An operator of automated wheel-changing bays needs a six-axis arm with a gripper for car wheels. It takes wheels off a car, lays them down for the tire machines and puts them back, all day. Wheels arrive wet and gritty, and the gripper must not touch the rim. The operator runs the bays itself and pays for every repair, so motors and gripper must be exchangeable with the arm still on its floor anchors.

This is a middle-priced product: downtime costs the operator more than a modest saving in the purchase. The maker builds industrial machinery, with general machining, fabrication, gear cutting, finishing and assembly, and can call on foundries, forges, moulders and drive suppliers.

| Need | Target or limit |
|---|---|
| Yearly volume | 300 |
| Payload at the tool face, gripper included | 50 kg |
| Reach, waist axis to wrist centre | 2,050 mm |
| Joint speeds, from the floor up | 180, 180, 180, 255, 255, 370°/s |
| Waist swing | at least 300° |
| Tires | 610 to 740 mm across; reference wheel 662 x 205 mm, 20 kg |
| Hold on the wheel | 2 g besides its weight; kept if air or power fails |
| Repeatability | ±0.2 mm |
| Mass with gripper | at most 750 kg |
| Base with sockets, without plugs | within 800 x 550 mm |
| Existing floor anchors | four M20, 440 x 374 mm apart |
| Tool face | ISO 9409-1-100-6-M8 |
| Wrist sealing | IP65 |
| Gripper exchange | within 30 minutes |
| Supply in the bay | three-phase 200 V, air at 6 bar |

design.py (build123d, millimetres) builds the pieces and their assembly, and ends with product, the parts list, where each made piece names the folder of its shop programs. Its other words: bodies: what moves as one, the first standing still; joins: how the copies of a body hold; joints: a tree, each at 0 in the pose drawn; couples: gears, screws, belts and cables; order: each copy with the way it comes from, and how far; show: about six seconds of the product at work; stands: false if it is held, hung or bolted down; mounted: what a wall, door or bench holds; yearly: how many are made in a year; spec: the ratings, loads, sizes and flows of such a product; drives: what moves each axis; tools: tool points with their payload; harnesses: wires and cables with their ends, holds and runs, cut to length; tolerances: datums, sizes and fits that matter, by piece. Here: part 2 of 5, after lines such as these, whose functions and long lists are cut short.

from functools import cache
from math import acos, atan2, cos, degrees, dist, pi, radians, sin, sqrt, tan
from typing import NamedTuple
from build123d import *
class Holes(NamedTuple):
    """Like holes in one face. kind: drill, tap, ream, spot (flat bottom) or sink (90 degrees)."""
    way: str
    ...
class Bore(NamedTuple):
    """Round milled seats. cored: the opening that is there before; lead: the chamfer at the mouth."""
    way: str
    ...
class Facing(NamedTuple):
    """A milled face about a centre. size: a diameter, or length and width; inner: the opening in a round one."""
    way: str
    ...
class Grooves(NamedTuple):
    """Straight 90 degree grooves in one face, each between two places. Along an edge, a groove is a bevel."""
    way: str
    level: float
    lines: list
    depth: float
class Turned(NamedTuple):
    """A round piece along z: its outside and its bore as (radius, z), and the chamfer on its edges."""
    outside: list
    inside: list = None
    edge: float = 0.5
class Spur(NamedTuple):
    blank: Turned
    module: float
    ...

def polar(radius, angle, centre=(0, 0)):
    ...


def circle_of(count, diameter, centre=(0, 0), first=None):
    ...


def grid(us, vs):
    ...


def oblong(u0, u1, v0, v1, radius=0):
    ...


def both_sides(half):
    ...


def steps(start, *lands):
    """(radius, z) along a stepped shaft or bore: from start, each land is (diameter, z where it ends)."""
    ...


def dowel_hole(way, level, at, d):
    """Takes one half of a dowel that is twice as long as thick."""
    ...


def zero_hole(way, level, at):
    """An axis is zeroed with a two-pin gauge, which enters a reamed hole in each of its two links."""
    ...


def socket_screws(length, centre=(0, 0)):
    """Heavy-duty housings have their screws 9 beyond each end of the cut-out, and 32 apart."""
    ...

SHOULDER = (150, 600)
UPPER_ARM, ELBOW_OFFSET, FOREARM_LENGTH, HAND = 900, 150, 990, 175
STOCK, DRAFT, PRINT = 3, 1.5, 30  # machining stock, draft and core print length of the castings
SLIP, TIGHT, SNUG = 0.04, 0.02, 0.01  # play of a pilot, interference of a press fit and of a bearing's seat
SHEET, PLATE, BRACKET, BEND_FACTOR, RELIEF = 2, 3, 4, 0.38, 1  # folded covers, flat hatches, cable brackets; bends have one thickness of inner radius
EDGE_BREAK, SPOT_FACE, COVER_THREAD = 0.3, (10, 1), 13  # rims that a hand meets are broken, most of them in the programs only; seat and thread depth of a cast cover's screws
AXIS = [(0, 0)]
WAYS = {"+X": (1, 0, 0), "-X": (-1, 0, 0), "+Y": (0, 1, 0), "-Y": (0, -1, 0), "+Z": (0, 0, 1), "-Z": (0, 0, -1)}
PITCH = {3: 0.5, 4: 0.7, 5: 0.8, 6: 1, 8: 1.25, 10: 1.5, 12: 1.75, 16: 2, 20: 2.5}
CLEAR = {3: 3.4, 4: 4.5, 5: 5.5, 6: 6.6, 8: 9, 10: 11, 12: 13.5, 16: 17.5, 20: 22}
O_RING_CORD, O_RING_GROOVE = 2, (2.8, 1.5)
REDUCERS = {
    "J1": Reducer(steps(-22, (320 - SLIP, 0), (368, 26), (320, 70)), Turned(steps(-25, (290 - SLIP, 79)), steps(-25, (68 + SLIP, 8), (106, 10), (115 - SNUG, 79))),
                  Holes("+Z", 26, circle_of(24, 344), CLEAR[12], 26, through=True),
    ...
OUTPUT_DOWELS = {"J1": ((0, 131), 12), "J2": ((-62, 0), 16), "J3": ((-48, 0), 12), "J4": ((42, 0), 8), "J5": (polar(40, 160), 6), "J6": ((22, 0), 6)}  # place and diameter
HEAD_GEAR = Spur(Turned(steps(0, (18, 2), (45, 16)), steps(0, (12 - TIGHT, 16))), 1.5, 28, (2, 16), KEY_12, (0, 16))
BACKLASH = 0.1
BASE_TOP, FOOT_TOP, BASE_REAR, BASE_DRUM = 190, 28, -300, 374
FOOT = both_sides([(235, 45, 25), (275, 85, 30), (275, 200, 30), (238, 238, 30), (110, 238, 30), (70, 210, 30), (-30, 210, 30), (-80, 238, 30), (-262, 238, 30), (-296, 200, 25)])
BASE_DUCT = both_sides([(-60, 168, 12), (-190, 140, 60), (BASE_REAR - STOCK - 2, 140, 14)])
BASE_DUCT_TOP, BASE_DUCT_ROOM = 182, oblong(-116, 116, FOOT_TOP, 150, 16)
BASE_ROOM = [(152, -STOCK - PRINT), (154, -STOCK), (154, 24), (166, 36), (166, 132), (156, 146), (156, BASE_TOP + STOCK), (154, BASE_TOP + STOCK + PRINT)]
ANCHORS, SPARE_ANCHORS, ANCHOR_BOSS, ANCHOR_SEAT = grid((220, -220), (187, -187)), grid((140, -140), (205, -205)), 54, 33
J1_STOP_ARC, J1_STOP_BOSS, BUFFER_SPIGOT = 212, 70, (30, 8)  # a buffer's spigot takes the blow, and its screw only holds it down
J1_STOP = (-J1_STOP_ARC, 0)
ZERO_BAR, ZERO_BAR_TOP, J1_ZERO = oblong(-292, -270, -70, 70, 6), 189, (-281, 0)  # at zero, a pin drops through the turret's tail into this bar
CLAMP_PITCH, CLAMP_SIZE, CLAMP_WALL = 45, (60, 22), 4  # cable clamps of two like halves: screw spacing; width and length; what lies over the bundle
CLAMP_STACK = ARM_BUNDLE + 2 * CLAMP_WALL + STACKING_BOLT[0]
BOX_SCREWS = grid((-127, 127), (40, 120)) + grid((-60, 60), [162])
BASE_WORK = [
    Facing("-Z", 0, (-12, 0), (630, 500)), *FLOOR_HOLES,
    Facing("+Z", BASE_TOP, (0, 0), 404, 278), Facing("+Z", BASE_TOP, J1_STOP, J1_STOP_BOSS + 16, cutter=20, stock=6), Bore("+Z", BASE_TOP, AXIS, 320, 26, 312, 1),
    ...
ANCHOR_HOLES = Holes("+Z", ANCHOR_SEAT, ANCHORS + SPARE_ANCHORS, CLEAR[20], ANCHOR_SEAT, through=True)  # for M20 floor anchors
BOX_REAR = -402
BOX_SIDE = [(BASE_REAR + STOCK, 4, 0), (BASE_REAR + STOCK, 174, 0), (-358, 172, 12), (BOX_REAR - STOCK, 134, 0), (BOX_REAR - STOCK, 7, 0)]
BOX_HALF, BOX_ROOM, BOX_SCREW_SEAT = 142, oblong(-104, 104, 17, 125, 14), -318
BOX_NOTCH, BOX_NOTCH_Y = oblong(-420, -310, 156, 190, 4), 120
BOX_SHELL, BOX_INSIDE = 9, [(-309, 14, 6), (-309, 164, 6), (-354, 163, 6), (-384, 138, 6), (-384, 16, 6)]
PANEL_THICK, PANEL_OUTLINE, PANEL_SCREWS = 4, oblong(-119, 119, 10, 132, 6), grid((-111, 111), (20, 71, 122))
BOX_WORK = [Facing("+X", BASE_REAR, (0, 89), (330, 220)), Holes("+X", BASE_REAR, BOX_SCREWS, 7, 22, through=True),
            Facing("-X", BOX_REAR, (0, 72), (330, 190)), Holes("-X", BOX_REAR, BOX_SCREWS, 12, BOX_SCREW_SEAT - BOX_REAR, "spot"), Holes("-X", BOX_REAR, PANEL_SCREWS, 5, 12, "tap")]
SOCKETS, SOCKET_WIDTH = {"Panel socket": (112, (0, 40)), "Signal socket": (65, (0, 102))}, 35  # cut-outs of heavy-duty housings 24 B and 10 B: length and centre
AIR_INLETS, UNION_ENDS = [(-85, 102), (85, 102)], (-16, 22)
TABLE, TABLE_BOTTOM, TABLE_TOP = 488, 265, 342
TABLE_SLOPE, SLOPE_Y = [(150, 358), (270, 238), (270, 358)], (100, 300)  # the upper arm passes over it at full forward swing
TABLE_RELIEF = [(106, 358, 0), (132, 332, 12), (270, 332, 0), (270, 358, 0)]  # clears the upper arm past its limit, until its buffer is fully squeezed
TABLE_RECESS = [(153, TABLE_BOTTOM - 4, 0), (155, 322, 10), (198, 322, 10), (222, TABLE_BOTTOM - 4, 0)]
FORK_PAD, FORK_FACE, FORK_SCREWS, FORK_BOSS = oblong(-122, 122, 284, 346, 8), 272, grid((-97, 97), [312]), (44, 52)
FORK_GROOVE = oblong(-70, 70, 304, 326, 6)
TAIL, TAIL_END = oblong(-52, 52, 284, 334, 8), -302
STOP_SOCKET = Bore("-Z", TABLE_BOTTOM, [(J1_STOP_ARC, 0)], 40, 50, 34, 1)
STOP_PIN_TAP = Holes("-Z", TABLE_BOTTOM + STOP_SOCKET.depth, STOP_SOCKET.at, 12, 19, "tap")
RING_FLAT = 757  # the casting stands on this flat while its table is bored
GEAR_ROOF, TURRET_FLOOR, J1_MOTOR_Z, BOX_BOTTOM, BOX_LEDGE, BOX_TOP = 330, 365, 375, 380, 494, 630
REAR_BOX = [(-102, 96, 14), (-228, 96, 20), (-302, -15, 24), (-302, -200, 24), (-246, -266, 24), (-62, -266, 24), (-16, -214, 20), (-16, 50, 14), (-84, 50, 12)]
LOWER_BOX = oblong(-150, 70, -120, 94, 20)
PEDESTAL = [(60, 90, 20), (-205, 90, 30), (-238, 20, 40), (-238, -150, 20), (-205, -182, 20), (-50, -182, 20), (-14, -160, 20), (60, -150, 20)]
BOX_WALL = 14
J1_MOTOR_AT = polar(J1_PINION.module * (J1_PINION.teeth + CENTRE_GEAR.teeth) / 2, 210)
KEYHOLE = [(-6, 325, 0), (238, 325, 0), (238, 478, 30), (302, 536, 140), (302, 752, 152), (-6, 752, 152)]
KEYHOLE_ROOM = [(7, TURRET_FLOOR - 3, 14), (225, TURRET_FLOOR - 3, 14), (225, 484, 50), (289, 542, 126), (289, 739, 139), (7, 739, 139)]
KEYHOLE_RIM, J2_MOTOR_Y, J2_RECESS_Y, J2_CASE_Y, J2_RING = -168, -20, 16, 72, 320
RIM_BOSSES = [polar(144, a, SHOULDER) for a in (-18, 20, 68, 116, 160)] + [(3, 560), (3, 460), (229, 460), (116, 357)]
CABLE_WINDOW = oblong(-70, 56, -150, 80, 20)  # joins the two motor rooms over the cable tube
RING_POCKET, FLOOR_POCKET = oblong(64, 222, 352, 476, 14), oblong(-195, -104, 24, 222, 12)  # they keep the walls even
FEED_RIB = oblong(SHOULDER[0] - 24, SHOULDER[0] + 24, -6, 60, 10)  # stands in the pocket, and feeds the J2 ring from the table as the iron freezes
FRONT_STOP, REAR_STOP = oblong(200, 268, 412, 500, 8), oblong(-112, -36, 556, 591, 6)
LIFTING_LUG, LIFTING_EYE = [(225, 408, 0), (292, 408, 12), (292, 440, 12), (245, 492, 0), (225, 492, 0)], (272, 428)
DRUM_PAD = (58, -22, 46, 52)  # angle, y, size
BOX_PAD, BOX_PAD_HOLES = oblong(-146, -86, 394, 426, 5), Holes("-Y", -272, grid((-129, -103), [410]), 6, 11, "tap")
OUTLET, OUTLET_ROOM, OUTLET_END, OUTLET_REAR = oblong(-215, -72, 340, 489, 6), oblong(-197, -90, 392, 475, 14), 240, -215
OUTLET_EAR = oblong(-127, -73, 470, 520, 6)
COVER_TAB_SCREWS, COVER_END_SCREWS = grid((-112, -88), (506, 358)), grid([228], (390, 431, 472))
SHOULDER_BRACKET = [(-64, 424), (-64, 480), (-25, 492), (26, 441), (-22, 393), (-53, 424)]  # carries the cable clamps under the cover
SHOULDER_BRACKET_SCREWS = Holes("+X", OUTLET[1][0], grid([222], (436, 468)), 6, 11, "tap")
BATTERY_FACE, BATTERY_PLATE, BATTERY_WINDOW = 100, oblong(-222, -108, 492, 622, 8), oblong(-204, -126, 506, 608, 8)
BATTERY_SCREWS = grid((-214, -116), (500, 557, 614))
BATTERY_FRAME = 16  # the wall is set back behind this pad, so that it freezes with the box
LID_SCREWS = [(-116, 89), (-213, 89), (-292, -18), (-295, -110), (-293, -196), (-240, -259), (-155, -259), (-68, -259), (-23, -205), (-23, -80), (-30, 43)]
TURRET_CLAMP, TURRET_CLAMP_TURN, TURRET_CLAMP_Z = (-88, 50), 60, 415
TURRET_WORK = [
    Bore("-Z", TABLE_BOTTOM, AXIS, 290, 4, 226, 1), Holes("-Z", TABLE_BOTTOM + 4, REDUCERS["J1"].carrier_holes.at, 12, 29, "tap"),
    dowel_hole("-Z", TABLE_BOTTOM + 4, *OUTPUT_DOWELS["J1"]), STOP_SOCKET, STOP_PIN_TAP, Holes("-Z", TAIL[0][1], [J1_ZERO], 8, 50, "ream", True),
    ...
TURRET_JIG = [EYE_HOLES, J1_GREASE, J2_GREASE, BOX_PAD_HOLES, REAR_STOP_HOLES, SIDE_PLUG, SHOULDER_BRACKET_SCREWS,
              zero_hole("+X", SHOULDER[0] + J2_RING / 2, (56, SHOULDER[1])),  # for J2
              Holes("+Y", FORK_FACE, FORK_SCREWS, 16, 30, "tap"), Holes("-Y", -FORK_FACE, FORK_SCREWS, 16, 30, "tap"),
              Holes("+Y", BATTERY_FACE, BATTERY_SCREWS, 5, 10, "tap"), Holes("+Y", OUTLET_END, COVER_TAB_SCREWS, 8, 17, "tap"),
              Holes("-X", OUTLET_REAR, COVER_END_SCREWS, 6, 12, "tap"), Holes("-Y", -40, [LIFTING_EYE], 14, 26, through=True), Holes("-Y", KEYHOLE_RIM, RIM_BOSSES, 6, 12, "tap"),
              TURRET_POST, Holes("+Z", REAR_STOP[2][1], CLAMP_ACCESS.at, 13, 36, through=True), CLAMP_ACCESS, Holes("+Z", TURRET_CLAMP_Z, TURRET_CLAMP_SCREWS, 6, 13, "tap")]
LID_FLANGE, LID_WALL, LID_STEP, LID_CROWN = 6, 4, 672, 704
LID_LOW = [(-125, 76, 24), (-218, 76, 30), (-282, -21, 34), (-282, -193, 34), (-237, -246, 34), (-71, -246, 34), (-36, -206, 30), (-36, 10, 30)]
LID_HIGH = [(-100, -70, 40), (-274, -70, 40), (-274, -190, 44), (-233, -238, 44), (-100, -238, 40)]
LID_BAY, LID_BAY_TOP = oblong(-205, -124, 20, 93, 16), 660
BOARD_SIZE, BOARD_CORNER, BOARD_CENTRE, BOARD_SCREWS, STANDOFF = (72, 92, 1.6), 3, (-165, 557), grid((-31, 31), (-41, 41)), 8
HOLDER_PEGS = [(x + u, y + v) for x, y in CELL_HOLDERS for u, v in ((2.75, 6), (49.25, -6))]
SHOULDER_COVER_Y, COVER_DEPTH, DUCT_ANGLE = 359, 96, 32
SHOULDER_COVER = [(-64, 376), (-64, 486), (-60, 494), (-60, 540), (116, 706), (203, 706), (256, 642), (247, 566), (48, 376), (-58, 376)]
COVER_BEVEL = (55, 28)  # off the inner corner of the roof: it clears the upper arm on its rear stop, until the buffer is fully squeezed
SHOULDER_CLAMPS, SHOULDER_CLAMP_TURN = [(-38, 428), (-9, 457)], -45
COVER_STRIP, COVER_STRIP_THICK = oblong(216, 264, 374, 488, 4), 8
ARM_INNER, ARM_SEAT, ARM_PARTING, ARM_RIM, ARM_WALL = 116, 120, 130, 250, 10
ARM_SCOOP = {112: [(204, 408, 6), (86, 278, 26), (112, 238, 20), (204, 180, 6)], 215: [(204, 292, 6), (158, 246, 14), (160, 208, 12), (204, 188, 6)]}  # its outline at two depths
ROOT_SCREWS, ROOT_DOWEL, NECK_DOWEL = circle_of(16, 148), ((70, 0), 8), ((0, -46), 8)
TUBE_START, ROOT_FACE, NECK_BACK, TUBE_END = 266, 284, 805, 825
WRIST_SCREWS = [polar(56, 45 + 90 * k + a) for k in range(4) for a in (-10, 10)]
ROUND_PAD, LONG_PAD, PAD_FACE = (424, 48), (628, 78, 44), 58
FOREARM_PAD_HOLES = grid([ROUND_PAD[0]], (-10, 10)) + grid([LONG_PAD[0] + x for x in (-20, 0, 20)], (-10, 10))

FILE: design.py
FOREARM_JIG = [Holes("+Y", PAD_FACE, FOREARM_PAD_HOLES, 6, 7, "tap"), Holes("-Y", -PAD_FACE, FOREARM_PAD_HOLES, 6, 7, "tap")]

# ---------------------------------------------------------------- wrist, about its centre
NECK_FACE, NECK_FLANGE, BARREL, BARREL_RIGHT, BARREL_LEFT = TUBE_END - FOREARM_LENGTH, -137, 99, -44, 54
NECK = [(50, NECK_FLANGE - 2, 0), (38, -120, 25), (38, -10, 0)]
NECK_PAD = (-80, 44, 18)
NECK_WORK = [Facing("-X", NECK_FACE, (0, 0), 164, 38), Bore("-X", NECK_FACE, AXIS, 64, 145, 58, 0.5), Holes("-X", NECK_FACE, WRIST_SCREWS, 8, 18, "tap"), dowel_hole("-X", NECK_FACE, *NECK_DOWEL),
             Facing("-Y", BARREL_RIGHT, (0, 0), 130), Bore("-Y", BARREL_RIGHT, AXIS, 66, 74, 58, 0.5), Holes("-Y", BARREL_RIGHT, REDUCERS["J5"].carrier_holes.at, 6, 16, "tap"),
             *[dowel_hole("-Y", BARREL_RIGHT, (x, -y), d) for (x, y), d in [OUTPUT_DOWELS["J5"]]],
             Facing("+Y", BARREL_LEFT, (0, 0), 130), Bore("+Y", BARREL_LEFT, AXIS, 72 - SNUG, 20, 58, 0.5)]
NECK_GREASE = [Holes(way, side * BARREL / 2, AXIS, 10, 17, "tap", True) for way, side in (("+Z", 1), ("-Z", -1))]  # fill and drain
SLEEVE = Turned(steps(-171, (72 - SLIP, NECK_FACE), (64 - SLIP, -55)), steps(-171, (47 - SNUG, -162), (42, -64), (47 - SNUG, -55)))
SLEEVE_GROOVE = (61, -158, -158 + O_RING_GROOVE[0])  # diameter, from, to
CHEEK_DRUM, CHEEK_RIGHT, FORK_RIGHT, FORK_LEFT, CASE_FLOOR, CHEEK_LEFT, HEAD_FACE, HEAD_BARREL = 178, -80, -47, 57, 78, 106, 116, 148
OVAL_SPAN, OVAL_WIDTH, OVAL_WALL = 74, 110, 11
OVAL, OVAL_ROOM = (oblong(-r, OVAL_SPAN + r, -r, r, r) for r in (OVAL_WIDTH / 2, OVAL_WIDTH / 2 - OVAL_WALL))
OVAL_SCREWS = [polar((OVAL_WIDTH - OVAL_WALL) / 2, a, (x, 0)) for x, angles in ((OVAL_SPAN, range(-90, 91, 45)), (0, range(90, 271, 45)), (OVAL_SPAN / 2, (-90, 90))) for a in angles]
BRIDGE_RELIEF = both_sides([(52, 5), (108, 85), (-10, 85)])  # the neck swings up to these faces
NECK_SADDLE = 83  # a shallow saddle in each of them clears the cast neck at its limit
GEAR_STEP = HEAD_GEAR.module * HEAD_GEAR.teeth
HEAD_SHAFTS, HEAD_CORED = [(0, 0), (2 * GEAR_STEP, 0)], 40
CARTRIDGE, CARTRIDGE_FLATS = Turned([(24, 34), *steps(37, (50 - TIGHT, CASE_FLOOR), (69, 84), (36, 86))], steps(34, (28 - SNUG, 42), (24, 78), (28 - SNUG, 86))), 52
CARTRIDGE_HOLES = Holes("+Z", 84, [polar(30, a) for a in (65, 115, 245, 295)], CLEAR[4], 6, through=True)
IDLER_PIN = Turned(steps(66, (10 + TIGHT, CASE_FLOOR), (13, 88), (10 + SNUG, 102.1)), edge=0.4)
IDLER_THREAD = Holes("+Z", IDLER_PIN.outside[-1][1], AXIS, 4, 9, "tap")
CHEEK_SCREWS = REDUCERS["J5"].case_holes.at
CHEEK_HOLD_DOWNS = [CHEEK_SCREWS[k] for k in (3, 4, 7, 8, 11, 12)]  # drilled right through
HEAD_WORK = [Facing("-Y", CHEEK_RIGHT, (0, 0), 220, 94), Bore("-Y", CHEEK_RIGHT, AXIS, 140, 37, 134, 1), Holes("-Y", CHEEK_RIGHT, CHEEK_HOLD_DOWNS, 4.2, FORK_RIGHT - CHEEK_RIGHT, through=True),
             Holes("-Y", CHEEK_RIGHT, CHEEK_SCREWS, 5, 13, "tap"),
             Facing("+Y", CHEEK_LEFT, (OVAL_SPAN / 2, 0), (230, 160)), Holes("+Y", CHEEK_LEFT, OVAL_SCREWS, 4, 10, "tap"),
             Bore("+Y", CASE_FLOOR + STOCK, grid((0, OVAL_SPAN / 2, OVAL_SPAN), [0]), 87, STOCK), Bore("+Y", CASE_FLOOR, HEAD_SHAFTS, 50, 45, 0, 0.5),
             Bore("+Y", CASE_FLOOR - 45, HEAD_SHAFTS[1:], 46, 23), Holes("+Y", CASE_FLOOR, [(GEAR_STEP, 0)], 10, 13, "ream"),
             Holes("+Y", CASE_FLOOR, [(x + u, v) for x, _ in HEAD_SHAFTS for u, v in CARTRIDGE_HOLES.at], 4, 12, "tap"),
             Facing("+X", HEAD_FACE, (0, 0), 144, cutter=20, stock=16), Bore("+X", HEAD_FACE, AXIS, 100, 4, 0, 0.5), Bore("+X", HEAD_FACE - 4, AXIS, 48, 20),
             Holes("+X", HEAD_FACE, circle_of(12, 128), 5, 12, "tap")]
HEAD_GREASE = Holes("-Y", -HEAD_BARREL / 2, [(100, 0)], 10, 14, "tap")  # fills the room of the last mitre pair
HEAD_GREASE_WAY = HEAD_GREASE._replace(d=6, depth=52, kind="drill", through=True)
NECK_ZERO, HEAD_ZERO, FLANGE_ZERO = zero_hole("+Z", 55, (-151, 0)), zero_hole("+Z", HEAD_BARREL / 2, (108, 0)), zero_hole("-X", -62.5, (0, -12))  # for J5 at 0 and J6 at -90 degrees
CAP_O_RING = 110
CAP = Turned([(74, 0), (74, 6), (62, 6), (61, 17), (56, 22)], steps(0, (CAP_O_RING + 2 * O_RING_CORD, O_RING_GROOVE[1]), (108, 16)))
CAP_HOLES = Holes("+Z", 6, circle_of(12, 136), CLEAR[4], 6, through=True)
GASKET, OVAL_COVER = 0.5, 4
TOOL_FLANGE = Turned(steps(-25, (125, 0)), steps(-25, (88, -23), (0, -14), (63, 0)))  # ISO 9409-1-100-6-M8
TOOL_SCREWS, TOOL_DOWEL = circle_of(6, 100), [(50, 0)]
J6_DRAIN = Holes("+Z", -14, AXIS, 10, 9, "tap", True)  # the grease that is pumped in at the head leaves here, beyond the reducer
FLANGE_DOWEL = dowel_hole("-Z", -23, *OUTPUT_DOWELS["J6"])  # it ends in a small vent, so the pin can't walk out
FLANGE_WORK = [Holes("+Z", -14, REDUCERS["J6"].carrier_holes.at, CLEAR[8], 9, through=True), Holes("+Z", 0, TOOL_SCREWS, 8, 15, "tap"), Holes("+Z", 0, TOOL_DOWEL, 8, 10, "ream"),
               Holes("+Z", -14, FLANGE_DOWEL.at, 3, 9, through=True), J6_DRAIN]

# ---------------------------------------------------------------- wheel clamp, from the flange face
CLAMP_PLATE, CLAMP_THICK = oblong(-275, 275, -92, 115, 4), 12
BEAM_Z, BEAM_HALF, BEAM_SECTION, SLOT_PITCH = 65, 285, (50, 100), 25  # 25-series T-slot profile
T_SLOT = [(3.25, 0), (3.25, 2.2), (7, 2.2), (7, 4), (3.5, 8)]  # half width, depth
BEAM_X, BEAM_FRONT = CLAMP_THICK + BEAM_SECTION[0] / 2, CLAMP_THICK + BEAM_SECTION[0]
BEAM_PORTS, BEAM_VOID = grid((-12.5, 12.5), (-37.5, 37.5)), oblong(-13, 13, -31, 31, 3)
BEAM_ROWS, BEAM_SCREWS = (BEAM_Z - 12.5, BEAM_Z + 37.5), (-215, -140, -112, -84, 84, 112, 140, 215)
CLAMP_PLATE_WORK = [Bore("+X", CLAMP_THICK, AXIS, 40, CLAMP_THICK + 0.5, 0, 0.5), Holes("+X", CLAMP_THICK, TOOL_SCREWS, CLEAR[8], CLAMP_THICK, through=True),
                    Holes("+X", CLAMP_THICK, TOOL_SCREWS, 18, 9, "sink"), Holes("+X", CLAMP_THICK, TOOL_DOWEL, 8, CLAMP_THICK, "ream", True)]
CLAMP_PLATE_HOLES = Holes("-X", 0, grid(BEAM_SCREWS, BEAM_ROWS), CLEAR[6], CLAMP_THICK, through=True)
# The plate stays on the wrist. The gripper comes off it whole, with its valve and hoses: it slides on two dowels, and its screws go into two captive nut bars.
BEAM_DOWELS = Holes("+X", CLAMP_THICK, grid((-180, 180), [BEAM_Z]), 6 - TIGHT, CLAMP_THICK, "ream", True)  # reamed together with the beam, whose holes are then opened
DOWEL_SLIDE, NUT_BAR = 6.05, 2 * BEAM_HALF - 0.5  # the end plates locate the bars
PLATE_POSTS = Holes("+X", CLAMP_THICK, grid((-25, 25), [-78]), 8, CLAMP_THICK, "tap", True)  # the lines to the clamp are tied to these
CENTRING_RING = Turned(steps(-5, (63 - SLIP, 0), (40 + 3 * TIGHT, 10)), steps(-5, (24, 10)))
# A pinion between two racks, one on each carriage, keeps the jaws centred; they lie hidden between carriages and beam
# When one paddle lands first the teeth carry a whole cylinder, with 320 MPa at the root and 900 MPa on the flanks, so pinion and racks are hardened.
JAW_PINION = Spur(Turned(steps(0, (15, 4), (25, 16), (12, 17)), steps(0, (10, 17)), 0.3), 1.25, 18, (4, 16))
PINION_BUSH = (8 + SLIP, 10 + 2 * TIGHT, 15)
RACK_X, RACK_Y, RACK_BACK, RACK_GAPS, RACK_PLAY = (67, 79), (-68, 132), 18, range(-17, 13), 0.4
RACK_LINE, RACK_PITCH = JAW_PINION.module * JAW_PINION.teeth / 2, pi * JAW_PINION.module
RACK_HOLES = Holes("-X", RACK_X[0], grid((64, 94, 124), [14]), CLEAR[4], RACK_X[1] - RACK_X[0], through=True)
PINION_PIN, PINION_SEAT = (8, 40), Holes("-X", RACK_X[1] + RACK_PLAY, AXIS, 8 - TIGHT, 12, "ream")
END_PLATE = both_sides([(13, 50, 6), (140, 50, 12), (179, 20, 10)])
MIDDLE_PLATE = both_sides([(PINION_SEAT.level, RACK_BACK + RACK_PLAY), (BEAM_FRONT, RACK_BACK + RACK_PLAY), (BEAM_FRONT, 50, 3), (140, 50, 12), (179, 20, 10)])  # its notch backs the racks
RODS, ROD_D, CYLINDER_AT = [(79, -32), (79, 32), (163, 0)], 16, (121, 0)
MIDDLE_TAPS = Holes("-X", BEAM_FRONT, grid([0], (-23.5, 23.5)), 5, 14.5, "tap")  # the grip would lift the middle plate off the beam
END_SCREWS = [(BEAM_X + x, z) for x, z in BEAM_PORTS[:2]]
GUIDE_ROD = Turned(steps(CLAMP_THICK / 2, (ROD_D, BEAM_HALF)))
ROD_THREADS = [Holes("-Z", CLAMP_THICK / 2, AXIS, 8, 18, "tap"), Holes("+Z", BEAM_HALF, AXIS, 8, 18, "tap")]
BUSH = Turned(steps(0, (20 + 3 * TIGHT, 25)), steps(0, (ROD_D + 0.1, 25)), 0.4)
CARRIAGE_SPAN, JAW_X = (41, 191), 182
NOTCH_HALF, NOTCH_FLOOR = RACK_BACK + 1, RACK_X[1] + 1
RACK_NOTCH = [(NOTCH_FLOOR, -NOTCH_HALF, 0.5), (NOTCH_FLOOR, 8, 0.5), (RACK_X[1], 9, 0.5), (RACK_X[1], NOTCH_HALF, 0.5)]  # its own rack lies on a land, so the other one passes freely
CARRIAGE = both_sides([(65, NOTCH_HALF, 1), (65, 48, 4), (94, 48, 4), (102, 38, 4), (150, 38, 4), (158, 48, 4), (JAW_X, 48, 3)]) + RACK_NOTCH
CYLINDER_BORE, CYLINDER_BARREL, CYLINDER_CAP, PISTON_ROD, JAW_TRAVEL = 50, 56, (62, 22), 20, (-35, 55)
CYLINDER_SCREWS, JAW_SCREWS = circle_of(4, 68, CYLINDER_AT), grid((75, 165), (-32, 32))
MAGNET, MAGNET_POCKET = (8, 3), Holes("-X", CARRIAGE[1][0], [(78, 39)], 8.2, 3.2, "spot")  # for the jaw sensor
CARRIAGE_WORK = [Bore("+Y", CARRIAGE_SPAN[1], RODS, 20, 25, 18, 0.5), Holes("+Y", CARRIAGE_SPAN[1], CYLINDER_SCREWS, 6, 16, "tap"),
                 Bore("-Y", CARRIAGE_SPAN[0], RODS, 20, 25, 18, 0.5), Holes("+X", JAW_X, JAW_SCREWS, 8, 18, "tap"), Holes("-X", RACK_X[1], RACK_HOLES.at, 4, 9.5, "tap"), MAGNET_POCKET]
TIRE_D, TIRE_WIDTH, RIM_D, TIRE_X = 662, 205, 457, 341  # 205/50 R18
PADDLE_Y = TIRE_D / 2 - 3  # the paddles press 3 into the tread; they open from 586 to 766
JAW_BAR, JAW_START, PADDLE_LENGTH = (110, 15), 55, 160
PADDLE_ROOT, PADDLE_TIP, WELD_BEVEL, SERRATION_PITCH = JAW_X + JAW_BAR[1], JAW_X + JAW_BAR[1] + PADDLE_LENGTH, 6, 8
# The root is bevelled from both sides and welded right through, so the grip bends the seam with 25 MPa; the beads aren't drawn
PADDLE_BEVELS = [Grooves(way, y, [grid([PADDLE_ROOT], (-70, 70))], WELD_BEVEL) for way, y in (("-Y", PADDLE_Y), ("+Y", PADDLE_Y + JAW_BAR[1]))]
SERRATIONS = [Grooves("-Y", PADDLE_Y, [grid([PADDLE_TIP - k * SERRATION_PITCH], (-60, 60)) for k in range(1, 14)], 1.5),  # the tread keys into them, wet or dry
              Grooves("-Y", PADDLE_Y, [grid((PADDLE_TIP + 5, PADDLE_TIP - 13 * SERRATION_PITCH), [k * SERRATION_PITCH]) for k in range(-6, 7)], 1.2)]
JAW_HOLES = Holes("+X", JAW_X + JAW_BAR[1], JAW_SCREWS, CLEAR[8], JAW_BAR[1], through=True)
BEAM_UNDERSIDE = -BEAM_SECTION[1] / 2
VALVE, VALVE_HEIGHT, PORT = oblong(92, 142, -30, 30, 3), 30, (6, 10)  # it hangs under the middle plate; push-in ports for 6 mm hose
VALVE_TAPS, VALVE_Z = Holes("-Z", BEAM_UNDERSIDE, grid((101, 131), [0]), 5, 13, "tap"), BEAM_UNDERSIDE - VALVE_HEIGHT / 2
VALVE_INLETS = Holes("-X", VALVE[0][0], grid((-22, -10), [VALVE_Z]), *PORT, "spot")  # of each pair of ports the first closes the jaws, the second opens them
VALVE_OUTLETS = {side: Holes(way, side * VALVE[2][1], grid(CYLINDER_AT[:1], (VALVE_Z + 7, VALVE_Z - 7)), *PORT, "spot") for way, side in (("+Y", 1), ("-Y", -1))}
# The wheel counts as gripped when the jaws stand at its size and the pressure behind the check valve is up, as released when they stand open
GAUGE_PORT, PRESSURE_SWITCH = Holes("-X", VALVE[0][0], [(16, VALVE_Z)], 5, 7, "tap"), Turned(steps(-5, (5, 0), (13, 20), (8, 26)))
JAW_SENSOR, SENSOR_SCREWS = (26, 16, 6), grid([BEAM_X + SLOT_PITCH / 2], (-26, -150))  # width, height and ears; it lies under the beam, along the magnet's way
SENSOR_SOCKET = (SENSOR_SCREWS[0][0], -44, BEAM_UNDERSIDE - JAW_SENSOR[1] - 6)


# ================================================================ features that many pieces share
def point(way, level, at=(0, 0)):
    coordinates = list(at[:2])
    coordinates.insert("XYZ".index(way[1]), level)
    return Vector(*coordinates)


def spot(way, level, at=(0, 0)):
    """A frame on a face, its z out of that face."""
    return Location(Plane(point(way, level, at), WAYS["+Y" if way[1] == "X" else "+X"], WAYS[way]))


def seen_from(frame, place):
    return (frame.inverse() * Pos(place)).position


def contour(corners):
    """The closed wire through corners (x, y) or (x, y, radius)."""
    spots, turns, edges = [Vector(*c[:2]) for c in corners], [], []
    for k, here in enumerate(spots):
        radius = corners[k][2] if len(corners[k]) > 2 else 0
        back, on = (spots[k - 1] - here).normalized(), (spots[(k + 1) % len(spots)] - here).normalized()
        half = radians(back.get_angle(on)) / 2
        turns.append([here + back * (radius / tan(half)), here + (back + on).normalized() * (radius / sin(half) - radius), here + on * (radius / tan(half))] if radius else [here])
    for turn, following in zip(turns, turns[1:] + turns[:1]):
        if len(turn) == 3:
            edges.append(Edge.make_three_point_arc(*turn))
        if (following[0] - turn[-1]).length > 1e-6:
            edges.append(Edge.make_line(turn[-1], following[0]))
    return Wire(edges)


def anticlockwise(corners):
    area = sum(a[0] * b[1] - a[1] * b[0] for a, b in zip(corners, corners[1:] + corners[:1]))
    return corners if area > 0 else corners[::-1]


def sketch_of(corners):
    return Face(contour(anticlockwise(corners)))


def inset(corners, wall):
    """The same outline, one wall further in."""
    corners, moved = anticlockwise(corners), []
    for before, here, after in zip(corners[-1:] + corners, corners, corners[1:] + corners[:1]):
        a, b = (Vector(p[1] - q[1], q[0] - p[0]).normalized() for p, q in ((before, here), (here, after)))
        shift = (a + b) * (wall / (1 + a.dot(b)))
        moved.append((here[0] + shift.X, here[1] + shift.Y, max(here[2] - wall, 6)))
    return moved


def block(way, start, end, corners, draft=0, edge=0, heel=0):
    """An outline drawn out along a way, with draft; edge and heel round its far and its near rim."""
    frame = spot(way, start)
    flat = [(*tuple(seen_from(frame, point(way, start, c)))[:2], *c[2:]) for c in corners]
    with BuildPart() as part:
        extrude(sketch_of(flat), abs(end - start), taper=draft)
        for radius, which in ((edge, -1), (heel, 0)):
            if radius:
                fillet(part.faces().sort_by(Axis.Z)[which].edges(), radius)
    return frame * part.part


def round_body(way, centre, outline, closed=False):
    """An outline of (radius, level) turned about an axis."""
    corners = outline if closed else [(0, outline[0][1]), *outline, (0, outline[-1][1])]
    with BuildPart() as part:
        revolve(Plane.XZ * sketch_of(corners), Axis.Z)
    return spot("+" + way[1], 0, centre) * part.part


def boss(way, start, end, centre, diameter, draft=0, edge=0):
    return round_body(way, centre, [(diameter / 2, start), (diameter / 2 - abs(end - start) * tan(radians(draft)), end, edge)])


def about(centre, length, width, radius):
    return oblong(centre[0] - length / 2, centre[0] + length / 2, centre[1] - width / 2, centre[1] + width / 2, radius)


def arc_pad(way, start, end, radius, angles, width):
    """A curved pad about the y axis, from the first of the angles to the last."""
    frame = spot(way, start)
    ends = [seen_from(frame, point(way, start, polar(radius, a))) for a in (angles[0], angles[len(angles) // 2], angles[-1])]
    with BuildPart() as pad:
        with BuildSketch():
            SlotArc(Edge.make_three_point_arc(*ends), width)
        extrude(amount=abs(end - start), taper=2 * DRAFT)
    return frame * pad.part


def lathe_outline(piece):
    """The half section of a round piece, anticlockwise, each outer corner chamfered."""
    inside = piece.inside or [(0, piece.outside[0][1])]
    if inside[-1][1] < piece.outside[-1][1]:
        inside = inside + [(0, inside[-1][1])] * bool(inside[-1][0]) + [(0, piece.outside[-1][1])]
    corners, outline = [Vector(*p) for p in piece.outside + inside[::-1]], []
    for before, here, after in zip(corners[-1:] + corners, corners, corners[1:] + corners[:1]):
        back, on = before - here, after - here
        if here.X and on.cross(back).Z > 0 and back.get_angle(on) < 100:
            size = min(piece.edge, 0.4 * back.length, 0.4 * on.length)
            outline += [here + back.normalized() * size, here + on.normalized() * size]
        else:
            outline.append(here)
    return [(p.X, p.Y) for p in outline]


def half_section(piece):
    return Plane.XZ * sketch_of(lathe_outline(piece))


def drilled(holes):
    """Diameter and depth of the drill that goes ahead of a tap or a reamer."""
    if holes.kind == "tap":
        return round(holes.d - PITCH[holes.d] + 0.01, 1), holes.depth + 3 * PITCH[holes.d]
    return round(holes.d) - 0.2, holes.depth + 0.6


def cutter(feature):
    """What one machined feature takes away, about its own frame."""
    if isinstance(feature, Facing):
        if isinstance(feature.size, tuple):
            return block("+Z", 0, feature.stock + 1, about((0, 0), *feature.size, feature.cutter / 2))
        return round_body("+Z", (0, 0), oblong(feature.inner / 2, feature.size / 2, 0, feature.stock + 1), closed=True)
    radius, depth = feature.d / 2, feature.depth
    outline = [(radius, -depth), (radius, 1)]
    if isinstance(feature, Bore):
        if feature.lead:
            outline = [(radius, -depth), (radius, -feature.lead), (radius + feature.lead, 0), (radius + feature.lead, 1)]
    elif feature.kind == "sink":
        outline = [(1, 1 - radius), (radius, 0), (radius, 1)]
    elif feature.through:
        outline = [(radius, -depth - 1), (radius, 1)]
    elif feature.kind in ("tap", "ream"):
        drill, deep = drilled(feature)
        outline = [(0.1, -deep - 0.3 * drill), (drill / 2, -deep), (drill / 2, -depth), *outline]
    elif feature.kind == "drill":
        outline = [(0.1, -depth - 0.3 * feature.d), *outline]
    return round_body("+Z", (0, 0), outline)


def spots(feature):
    return [spot(feature.way, feature.level, at) for at in ([feature.at] if isinstance(feature, Facing) else feature.at)]


def machine(*features):
    """Cuts faces, seats and holes in the part that is being built."""
    for large in (True, False):
        tools = [frame * tool for feature in features if isinstance(feature, Holes) != large for tool in [cutter(feature)] for frame in spots(feature)]
        if tools:
            add(tools, mode=Mode.SUBTRACT)


def groove(*features):
    """Cuts V grooves in the part that is being built."""
    for way, level, lines, depth in features:
        vee, ends = sketch_of([(-depth, 0), (1, depth + 1), (1, -depth - 1)]), [[point(way, level, at) for at in line] for line in lines]
        add([Solid.extrude(Plane(start, WAYS[way], stop - start) * vee, stop - start) for start, stop in ends], mode=Mode.SUBTRACT)


def ring_groove(diameter, start, end):
    return round_body("+Z", (0, 0), oblong(diameter / 2, diameter, start, end), closed=True)


def turned(piece, *features):
    with BuildPart() as part:
        revolve(half_section(piece), Axis.Z)
        machine(*features)
    return part.part


def plain_ring(bore, outside, width, edge=0.3):
    return turned(Turned(steps(0, (outside, width)), steps(0, (bore, width)), edge))


def plate(way, level, thickness, corners, *holes):
    """A flat piece that lies on a face; holes: (diameter, places)."""
    top = level + thickness * sum(WAYS[way])
    with BuildPart() as part:
        add(block(way, level, top, corners))
        machine(*[Holes(way, top, at, d, thickness, through=True) for d, at in holes])
    return part.part


def key_body(key, z=0):
    seat = key.shaft / 2 - key.sunk
    return block("+X", seat, seat + key.height, about((0, z), key.width, key.length, key.width / 2))


def keyway_top(key):
    return key.shaft / 2 - key.sunk + key.height + 0.3


def keyway(key, start, end):
    return block("+Z", start, end, oblong(0, keyway_top(key), -key.width / 2, key.width / 2))


def half_tooth(module, teeth, radius):
    """Half the angle that a 20 degree involute tooth spans at a radius, in radians."""
    pressure, pitch = radians(20), module * teeth / 2
    roll = acos(min(1, pitch * cos(pressure) / radius))
    return pi / (2 * teeth) - BACKLASH / (2 * pitch) + tan(pressure) - pressure - tan(roll) + roll


def toothed(module, teeth):
    """The outline of a spur gear, a tooth on +x."""
    pitch = module * teeth / 2
    root, tip = pitch - 1.25 * module, pitch + module
    radii, edges = [root + (tip - root) * k / 6 for k in range(7)], []
    flanks = [[polar(r, 360 * k / teeth + side * degrees(half_tooth(module, teeth, r))) for r in radii[::-side]] for k in range(teeth) for side in (-1, 1)]
    for flank, following in zip(flanks, flanks[1:] + flanks[:1]):
        edges += [Edge.make_spline([Vector(p) for p in flank]), Edge.make_line(flank[-1], following[0])]
    return Wire(edges)


def spur_gear(gear, *features):
    web, (start, end) = gear.module * (gear.teeth / 2 - 1.5), gear.face
    with BuildPart() as part:
        revolve(half_section(gear.blank), Axis.Z)
        revolve(Plane.XZ * sketch_of(oblong(web, 2 * web, start, end)), Axis.Z, mode=Mode.SUBTRACT)
        if gear.key:
            add(keyway(gear.key, *gear.keyway), mode=Mode.SUBTRACT)
        extrude(Pos(0, 0, start) * Face(toothed(gear.module, gear.teeth), [Wire.make_circle(web)]), end - start, dir=(0, 0, 1))
        machine(*features)
    return part.part


def mitre_front(module, teeth, face, **_):
    """How far the flat face inside the teeth lies from the apex."""
    pitch, lean = module * teeth / 2, sqrt(0.5)
    return (pitch + 1.25 * module * lean) * (1 - face * lean / pitch)


def mitre_gear(set_screw, module, teeth, face, hub, key):
    """A straight 45 degree bevel gear, the apex of its cone at the origin."""
    pitch, lean = module * teeth / 2, sqrt(0.5)
    cone = pitch / lean
    toe = 1 - face / cone
    heights = [module * h for h in (-1.5, -0.8, -0.3, 0.2, 0.6, 1)]

    def tooth_section(shrink):
        flanks = [[Vector(*polar(pitch + h * lean, side * degrees(half_tooth(module, teeth / lean, cone + h)) / lean), pitch - h * lean) * shrink for h in heights] for side in (-1, 1)]
        plane = Plane(Vector(pitch, 0, pitch) * shrink, z_dir=(1, 0, 1))
        rising, falling = ([p * (plane.origin.dot(plane.z_dir) / p.dot(plane.z_dir)) for p in flank] for flank in flanks)
        return Face(Wire([Edge.make_spline(rising), Edge.make_line(rising[-1], falling[-1]), Edge.make_spline(falling[::-1]), Edge.make_line(falling[0], rising[0])]))

    root = (pitch - 1.25 * module * lean, pitch + 1.25 * module * lean)
    with BuildPart() as part:
        revolve(Plane.XZ * sketch_of([(key.shaft / 2, root[1] * toe), (root[0] * toe, root[1] * toe), root, *hub, (key.shaft / 2, hub[-1][1])]), Axis.Z)
        tooth = loft([tooth_section(toe), tooth_section(1)], ruled=True, mode=Mode.PRIVATE)
        with PolarLocations(0, teeth):
            add(tooth)
        add(keyway(key, 0, hub[-1][1]), mode=Mode.SUBTRACT)
        machine(set_screw)
    return part.part


def seat_of(key):
    """A key's seat is tight, P9."""
    return key._replace(width=key.width - TIGHT)


def keyed_shaft(shaft, keys, *features, mode=Mode.SUBTRACT):
    """A shaft with its key seats, or a bought one with its keys in place."""
    with BuildPart() as part:
        revolve(half_section(shaft), Axis.Z)
        add([key_body(key if mode == Mode.ADD else seat_of(key), z) for key, z in keys], mode=mode)
        machine(*features)
    return part.part


class Panel(NamedTuple):
    """One flat face of a folded sheet: its frame as folded and as cut, and the bend that it hangs on."""
    frame: Location
    flat: Location
    thickness: float
    corners: list
    holes: tuple = ()
    bend: tuple = None


def bend_allowance(angle, thickness):
    return radians(abs(angle)) * thickness * (1 + BEND_FACTOR)


def flap(parent, edge, angle, depth, taper=(0, 0), relief=0):
    """A panel folded from the edge that starts at that corner of its parent, whose corners run clockwise."""
    start, end = (Vector(*parent.corners[k % len(parent.corners)]) for k in (edge, edge + 1))
    short = (end - start).normalized() * relief
    start, end = start + short, end - short
    along, t = end - start, parent.thickness
    hinge = Pos(start) * Rot(0, 0, degrees(atan2(along.Y, along.X)))
    centre = 2 * t if angle > 0 else -t
    return Panel(parent.frame * hinge * Pos(0, 0, centre) * Rot(angle, 0, 0) * Pos(0, 0, -centre), parent.flat * hinge * Pos(0, bend_allowance(angle, t), 0), t,
                 [(0, 0), (taper[0], depth), (along.length - taper[1], depth), (along.length, 0)], bend=(parent.frame * hinge, along.length, angle, centre))


def on_panel(panel, places):
    return [tuple(seen_from(panel.frame, Vector(p)))[:2] for p in places]


def pierced(panel, diameter, places):
    return panel._replace(holes=(*panel.holes, *[(diameter, at) for at in on_panel(panel, places)]))


def bend_of(panel):
    hinge, length, angle, centre = panel.bend
    strip = Plane.XZ * sketch_of(oblong(0, length, 0, panel.thickness))
    return hinge * Solid.revolve(strip, abs(angle), Axis((0, 0, centre), (angle, 0, 0)))


def panel_body(panel, bends, brushed):
    """brushed: the edges that carry no bend are broken on both sides."""
    with BuildPart() as body:
        add(panel.frame * plate("+Z", 0, panel.thickness, panel.corners, *[(d, [at]) for d, at in panel.holes]))
        if brushed:
            rim = [edge for side in body.faces().sort_by(SortBy.AREA)[-2:] for edge in side.outer_wire().edges()]
            free = [edge for edge in rim if all(bend.distance_to(edge.trim(0.2, 0.8)) > 0.1 for bend in bends)]
            if free:
                chamfer(free, EDGE_BREAK)
    return body.part


def folded(panels, *features, brushed=False):
    bends = [bend_of(panel) for panel in panels if panel.bend]
    with BuildPart() as part:
        for panel in panels:
            if panel.bend:
                add(bend_of(panel))
            add(panel_body(panel, bends, brushed))
        machine(*features)
    return part.part


def clamp_screws(clamps, turn):
    return [p for at in clamps for p in circle_of(2, CLAMP_PITCH, at, turn)]


def clamp_taps(way, level, clamps, turn):
    return Holes(way, level, clamp_screws(clamps, turn), 6, BRACKET, "tap", True)


def foot_holes(screws):
    """The holes in a bracket's foot, over the threads of the casting."""
    return Holes(screws.way, screws.level + BRACKET * sum(WAYS[screws.way]), screws.at, CLEAR[screws.d], BRACKET, through=True)


def spot_faces(way, joint, at):
    """The seats of the screw heads on a cast cover's flange, which lies on a joint face."""
    return Holes(way, joint + LID_FLANGE * sum(WAYS[way]), at, *SPOT_FACE, "spot")


def floor_of(holes):
    return holes.way, holes.level - holes.depth * sum(WAYS[holes.way]), holes.at


def hood_core(room, core_print):
    with BuildPart() as core:
        add([*room, core_print])
    return [core.part]

def machined_casting(skin, cores, *features):
    with BuildPart() as part:
        add(skin)
        for core in cores:
            add(core, mode=Mode.SUBTRACT)
        machine(*features)
    return part.part


# ================================================================ base
@cache
def base_skin():
    with BuildPart() as base:
        add(boss("+Z", -STOCK, BASE_TOP + STOCK, (0, 0), BASE_DRUM, 1.1))
        add(block("+Z", -STOCK, BASE_DUCT_TOP, BASE_DUCT, 1.1, edge=8))
        add(block("+Z", -STOCK, FOOT_TOP, FOOT, 2 * DRAFT, edge=6))
        add([boss("+Z", FOOT_TOP - 8, ANCHOR_SEAT + STOCK, at, ANCHOR_BOSS, 6, 2) for at in ANCHORS + SPARE_ANCHORS])
        add(block("+Z", BASE_DUCT_TOP - 1, BASE_TOP + STOCK, oblong(J1_STOP[0] - J1_STOP_BOSS / 2, -130, -J1_STOP_BOSS / 2, J1_STOP_BOSS / 2, 34), 6))
        fillet([e for e in base.edges(Select.NEW) if e.bounding_box().max.Z < BASE_DUCT_TOP + 1 and e.center().X < -BASE_DRUM / 2], 4)
        add(block("+Z", BASE_DUCT_TOP - 1, ZERO_BAR_TOP, ZERO_BAR, 6, edge=3))
    return base.part


@cache
def base_cores():
    with BuildPart() as core:
        add(round_body("+Z", (0, 0), BASE_ROOM))
        add(block("-X", 0, BASE_REAR - PRINT, BASE_DUCT_ROOM))
    return [core.part]


def make_base(broken=True):
    with BuildPart() as base:
        add(machined_casting(base_skin(), base_cores(), *BASE_WORK, ANCHOR_HOLES))
        if broken:
            sole = base.faces().sort_by(Axis.Z)[0].outer_wire().edges()
            chamfer([edge for edge in sole if edge.center().X > BASE_REAR + STOCK], EDGE_BREAK)
    return base.part


@cache
def connector_box_skin():
    with BuildPart() as box:
        add(block("+Y", -BOX_HALF, BOX_HALF, BOX_SIDE))
        fillet([e for e in box.edges() if abs(e.center().Y) > BOX_HALF - 1 and e.bounding_box().size.X > 1], 7)
        add(box_notches(0), mode=Mode.SUBTRACT)
    return box.part


def box_notches(wall):
    return [block(way, side * (BOX_NOTCH_Y - wall), side * (BOX_HALF + 5), inset(BOX_NOTCH, -wall), heel=4) for way, side in (("+Y", 1), ("-Y", -1))]


def connector_box_cores():
    with BuildPart() as core:
        add(block("+Y", BOX_SHELL - BOX_HALF, BOX_HALF - BOX_SHELL, BOX_INSIDE, edge=4, heel=4))
        add([boss("+X", BOX_REAR, BASE_REAR, at, 24) for at in BOX_SCREWS] + box_notches(BOX_SHELL), mode=Mode.SUBTRACT)
        add(block("-X", BASE_REAR + PRINT, BOX_REAR - PRINT, BOX_ROOM))
    return [core.part]


def make_connector_box():
    return machined_casting(connector_box_skin(), connector_box_cores(), *BOX_WORK)


PANEL_TAPS = Holes("-X", BOX_REAR - PANEL_THICK, [p for socket in SOCKETS.values() for p in socket_screws(*socket)], 4, PANEL_THICK, "tap", True)
PANEL_AIR = Holes("-X", BOX_REAR - PANEL_THICK, AIR_INLETS, 14.2, PANEL_THICK, through=True)


def make_connector_panel():
    with BuildPart() as panel:
        add(plate("-X", BOX_REAR, PANEL_THICK, PANEL_OUTLINE, (CLEAR[5], PANEL_SCREWS)))
        add([block("-X", BOX_REAR, BOX_REAR - PANEL_THICK, about(at, length, SOCKET_WIDTH, 2)) for length, at in SOCKETS.values()], mode=Mode.SUBTRACT)
        machine(PANEL_AIR, PANEL_TAPS)
    return panel.part


# ================================================================ turret
@cache
def turret_skin():
    angle, pad_y, *pad_size = DRUM_PAD
    with BuildPart() as turret:
        add(boss("+Z", TABLE_BOTTOM, TABLE_TOP, (0, 0), TABLE, DRAFT, 10))
        add([block("+Y", *SLOPE_Y, TABLE_SLOPE), block("+Y", -SLOPE_Y[1], -SLOPE_Y[0], TABLE_SLOPE)], mode=Mode.SUBTRACT)
        add(block("+Y", *SLOPE_Y, TABLE_RELIEF), mode=Mode.SUBTRACT)
        for way, side in (("+Y", 1), ("-Y", -1)):  # pads for the fork pockets that it is shipped on
            add(block(way, side * 190, side * (FORK_FACE - 6), FORK_PAD, edge=4))
            add([block(way, side * 240, side * FORK_FACE, about(at, *FORK_BOSS, 6), edge=2) for at in FORK_SCREWS])
            add(block(way, side * (FORK_FACE - 12), side * FORK_FACE, FORK_GROOVE, heel=3), mode=Mode.SUBTRACT)
        add(block("-X", -220, TAIL_END, TAIL, DRAFT, edge=4))
        add(block("+Z", TABLE_TOP - 12, BOX_BOTTOM + 20, PEDESTAL, heel=8))
        add(block("+Z", BOX_BOTTOM, BOX_TOP + STOCK, REAR_BOX, heel=10))
        add(block("+Z", TABLE_TOP - 4, BOX_LEDGE, LOWER_BOX, edge=8))
        add(block("+Y", KEYHOLE_RIM - STOCK, J2_CASE_Y - 2, KEYHOLE))
        add(round_body("+Y", SHOULDER, [(J2_RING / 2 - 12, J2_RECESS_Y), (J2_RING / 2, J2_RECESS_Y + 20, 20), (J2_RING / 2, J2_CASE_Y + STOCK)]))
        add(block("+Z", RING_FLAT, RING_FLAT + 10, oblong(0, 300, 0, 100)), mode=Mode.SUBTRACT)
        add(block("+Y", 24, 96, FRONT_STOP, DRAFT, edge=4, heel=4))
        add(block("+Y", 40, 94, REAR_STOP, DRAFT, edge=3))
        add(boss("+Y", J2_CASE_Y + STOCK, 110, SHOULDER, J2_RING + 12), mode=Mode.SUBTRACT)
        add(block("+Y", -40, -14, LIFTING_LUG))
        add(Pos(SHOULDER[0], pad_y, SHOULDER[1]) * Rot(0, 90 - angle, 0) * block("+Z", 145, 157, about((0, 0), *pad_size, 6), 8, edge=2))
        add(block("-Y", BOX_PAD_HOLES.level + 8, BOX_PAD_HOLES.level, BOX_PAD, 6, edge=2))
        add(block("+Y", 86, BATTERY_FACE, inset(BATTERY_PLATE, -1)))
        add(block("+Y", 80, OUTLET_END, OUTLET))
        add(block("+Y", OUTLET_END - 26, OUTLET_END, OUTLET_EAR, heel=3))
    return turret.part


@cache
def turret_cores():
    with BuildPart() as rooms:
        add(block("+Z", BOX_BOTTOM + BOX_WALL, BOX_TOP + PRINT, inset(REAR_BOX, BOX_WALL), heel=5))
        add(block("+Z", J1_MOTOR_Z + STOCK, BOX_LEDGE, about(J1_MOTOR_AT, 188, 188, 32)))
        add(block("+Z", TURRET_FLOOR, BOX_LEDGE - BOX_WALL, CABLE_WINDOW, edge=8, heel=8))
        add([block("+Y", 20, OUTLET_END + PRINT, OUTLET_ROOM), block("+Y", 60, BATTERY_FACE + PRINT, BATTERY_WINDOW)])
        add(block("+Y", 76, BATTERY_FACE - BATTERY_FRAME, inset(BATTERY_PLATE, 3)))
        add(block("+Z", TURRET_CLAMP_Z, BOX_LEDGE - BOX_WALL - 1, oblong(-140, -40, 5, 82, 12)))
        add(block("-Y", J2_MOTOR_Y + STOCK, KEYHOLE_RIM - PRINT, KEYHOLE_ROOM, heel=6))
        add([block("+Y", -40, 54, RING_POCKET, edge=8), block("+Z", 354, 420, FLOOR_POCKET, heel=8)])
        add(round_body("+Y", SHOULDER, steps(J2_MOTOR_Y + STOCK, (J2_RING + 4, 58), (J2_RING + 32, 100))), mode=Mode.SUBTRACT)
        add(block("+Z", TABLE_TOP, SHOULDER[1], FEED_RIB), mode=Mode.SUBTRACT)
        add(block("-Y", 0, J2_MOTOR_Y - STOCK, about(SHOULDER, 182, 182, 31)), mode=Mode.SUBTRACT)
        add(block("+Z", TABLE_TOP, J1_MOTOR_Z + STOCK, about(J1_MOTOR_AT, 180, 180, 31)), mode=Mode.SUBTRACT)
        add(Pos(*TURRET_CLAMP) * Rot(0, 0, TURRET_CLAMP_TURN) * block("+Z", TABLE_TOP, TURRET_CLAMP_Z, about((0, 0), 64, 26, 8)), mode=Mode.SUBTRACT)
        add([boss("+Y", KEYHOLE_RIM - STOCK, KEYHOLE_RIM + 26, at, 17, edge=5) for at in RIM_BOSSES], mode=Mode.SUBTRACT)
    with BuildPart() as gear_room:
        add(round_body("+Z", (0, 0), [(113, TABLE_BOTTOM - PRINT), (113, GEAR_ROOF, 3), (30, GEAR_ROOF), (30, TURRET_FLOOR)]))
        add(round_body("+Z", J1_MOTOR_AT, [(53, 286, 6), (53, J1_MOTOR_Z + STOCK)]))
    reducer_room = round_body("+Y", SHOULDER, [(32, J2_MOTOR_Y - STOCK), (32, J2_RECESS_Y), (128, J2_RECESS_Y, 4), (128, J2_CASE_Y + PRINT)])
    with BuildPart() as recess:
        add(round_body("+Z", (0, 0), TABLE_RECESS, closed=True))
        add([block("+Z", TABLE_BOTTOM - 4, 320, about((0, y), 130, 48, 22), edge=8) for y in (-202, 202)])
        add([boss("+Z", TABLE_BOTTOM - PRINT, TABLE_TOP, at, d) for at, d in ((J1_MOTOR_AT, 136), (*STOP_SOCKET.at, 72))], mode=Mode.SUBTRACT)
    socket = boss("+Z", TABLE_BOTTOM - 4, STOP_PIN_TAP.level - 1, *STOP_SOCKET.at, STOP_SOCKET.cored)
    return [rooms.part, gear_room.part, reducer_room, recess.part, socket]


def make_turret():
    return machined_casting(turret_skin(), turret_cores(), *TURRET_WORK, *TURRET_JIG)


LID_WORK = [Facing("-Z", BOX_TOP, (-159, -85), (330, 410)), Holes("-Z", BOX_TOP, LID_SCREWS, CLEAR[5], LID_FLANGE, through=True)]
LID_SEATS = spot_faces("+Z", BOX_TOP, LID_SCREWS)


@cache
def motor_lid_skin():
    with BuildPart() as lid:
        add(block("+Z", BOX_TOP - STOCK, BOX_TOP + LID_FLANGE, REAR_BOX, 2 * DRAFT))
        add(lid_hood(0))
    return lid.part


def lid_hood(wall):
    return [block("+Z", BOX_TOP - STOCK, LID_STEP - wall, inset(LID_LOW, wall), 12, edge=12 - wall),
            block("+Z", BOX_TOP - STOCK, LID_CROWN - wall, inset(LID_HIGH, wall), 16, edge=14 - wall),
            block("+Z", BOX_TOP - STOCK, LID_BAY_TOP - wall, inset(LID_BAY, wall), 10, edge=8 - wall)]


def motor_lid_cores():
    return hood_core(lid_hood(LID_WALL + 1), block("-Z", BOX_TOP - STOCK, BOX_TOP - PRINT, inset(LID_LOW, 2), 5))


def make_motor_lid():
    return machined_casting(motor_lid_skin(), motor_lid_cores(), *LID_WORK, LID_SEATS)


STANDOFF_PLACES = [(BOARD_CENTRE[0] + x, BOARD_CENTRE[1] + z) for x, z in BOARD_SCREWS]


def make_battery_plate():
    return plate("+Y", BATTERY_FACE, PLATE, BATTERY_PLATE, (CLEAR[5], BATTERY_SCREWS), (4.2, STANDOFF_PLACES))


def make_battery_board():
    return plate("+Z", 0, BOARD_SIZE[2], about((0, 0), *BOARD_SIZE[:2], BOARD_CORNER), (3.2, BOARD_SCREWS), (2.6, HOLDER_PEGS))


def shoulder_cover_panels():
    face = Panel(spot("-Y", SHOULDER_COVER_Y), Location(), SHEET, SHOULDER_COVER)
    face = pierced(face, CLEAR[6], [point("+Y", 0, at) for at in clamp_screws(SHOULDER_CLAMPS, SHOULDER_CLAMP_TURN)])
    duct = flap(face, 0, DUCT_ANGLE, (SHOULDER_COVER[0][0] - SHEET - OUTLET_REAR) / cos(radians(DUCT_ANGLE)))
    end = pierced(flap(duct, 1, 90 - DUCT_ANGLE, 45), CLEAR[6], [point("-X", OUTLET_REAR, at) for at in COVER_END_SCREWS])
    panels = [face, duct, end]
    rim = [(x, OUTLET_END + 2 * SHEET + gap, 0) for x, gap in ((-200, 4), (-126, 0), (-74, 0))]
    for edge, order, screws in ((2, 1, COVER_TAB_SCREWS[::2]), (0, -1, COVER_TAB_SCREWS[1::2])):
        shelf = flap(duct, edge, 90, COVER_DEPTH)
        shelf = shelf._replace(corners=[shelf.corners[0], *on_panel(shelf, rim[::order]), shelf.corners[-1]])
        tab = flap(shelf, 2 if order > 0 else 1, -90, 23)
        panels += [shelf, pierced(tab, CLEAR[8], [point("+Y", OUTLET_END, at) for at in screws])]
    roof, *walls = [flap(face, edge, 90, COVER_DEPTH, relief=RELIEF) for edge in range(3, 9)]
    bevel = [(0, COVER_DEPTH - COVER_BEVEL[1]), (COVER_BEVEL[0], COVER_DEPTH)]
    return [*panels, roof._replace(corners=[roof.corners[0], *bevel, *roof.corners[2:]]), *walls]


def make_shoulder_cover():
    return folded(shoulder_cover_panels(), brushed=True)


SHOULDER_CLAMP_TAPS = clamp_taps("+Y", SHOULDER_COVER_Y - SHEET - CLAMP_STACK, SHOULDER_CLAMPS, SHOULDER_CLAMP_TURN)


def shoulder_bracket_panels():
    top = Panel(spot("-Y", SHOULDER_CLAMP_TAPS.level), Location(), BRACKET, SHOULDER_BRACKET)
    return [top, flap(top, 0, 90, 100, relief=RELIEF)]


def make_shoulder_cable_bracket():
    return folded(shoulder_bracket_panels(), SHOULDER_CLAMP_TAPS, foot_holes(SHOULDER_BRACKET_SCREWS))


def make_cover_strip():
    return plate("-X", OUTLET_REAR - SHEET, COVER_STRIP_THICK, COVER_STRIP, (CLEAR[6], COVER_END_SCREWS))


# ================================================================ upper arm
def arm_beam(rows, wall=0):
    """The curved box girder, or with a wall the room in it."""
    sections = []
    for z, rear, front, outer in rows:
        rear, front, inner, outer = rear + wall, front - wall, ARM_INNER + STOCK + wall, outer - wall
        lean = (outer - ARM_PARTING) * tan(radians(DRAFT))
        corners = [(rear + 9, inner), (front - 9, inner), (front, ARM_PARTING + wall), (front - lean, outer, 12 - wall / 2), (rear + lean, outer, 12 - wall / 2), (rear, ARM_PARTING + wall)]
        sections.append(Pos(0, 0, z) * sketch_of(corners))
    with BuildPart() as beam:
        loft(sections)
    return beam.part


def arm_scoop(wall=0):
    """The hollow in the girder's inner front edge, or with a wall the place that it takes of the room."""
    with BuildPart() as scoop:
        loft([spot("-Y", y + wall) * sketch_of(inset(outline, -wall)) for y, outline in ARM_SCOOP.items()], ruled=True)
    return scoop.part
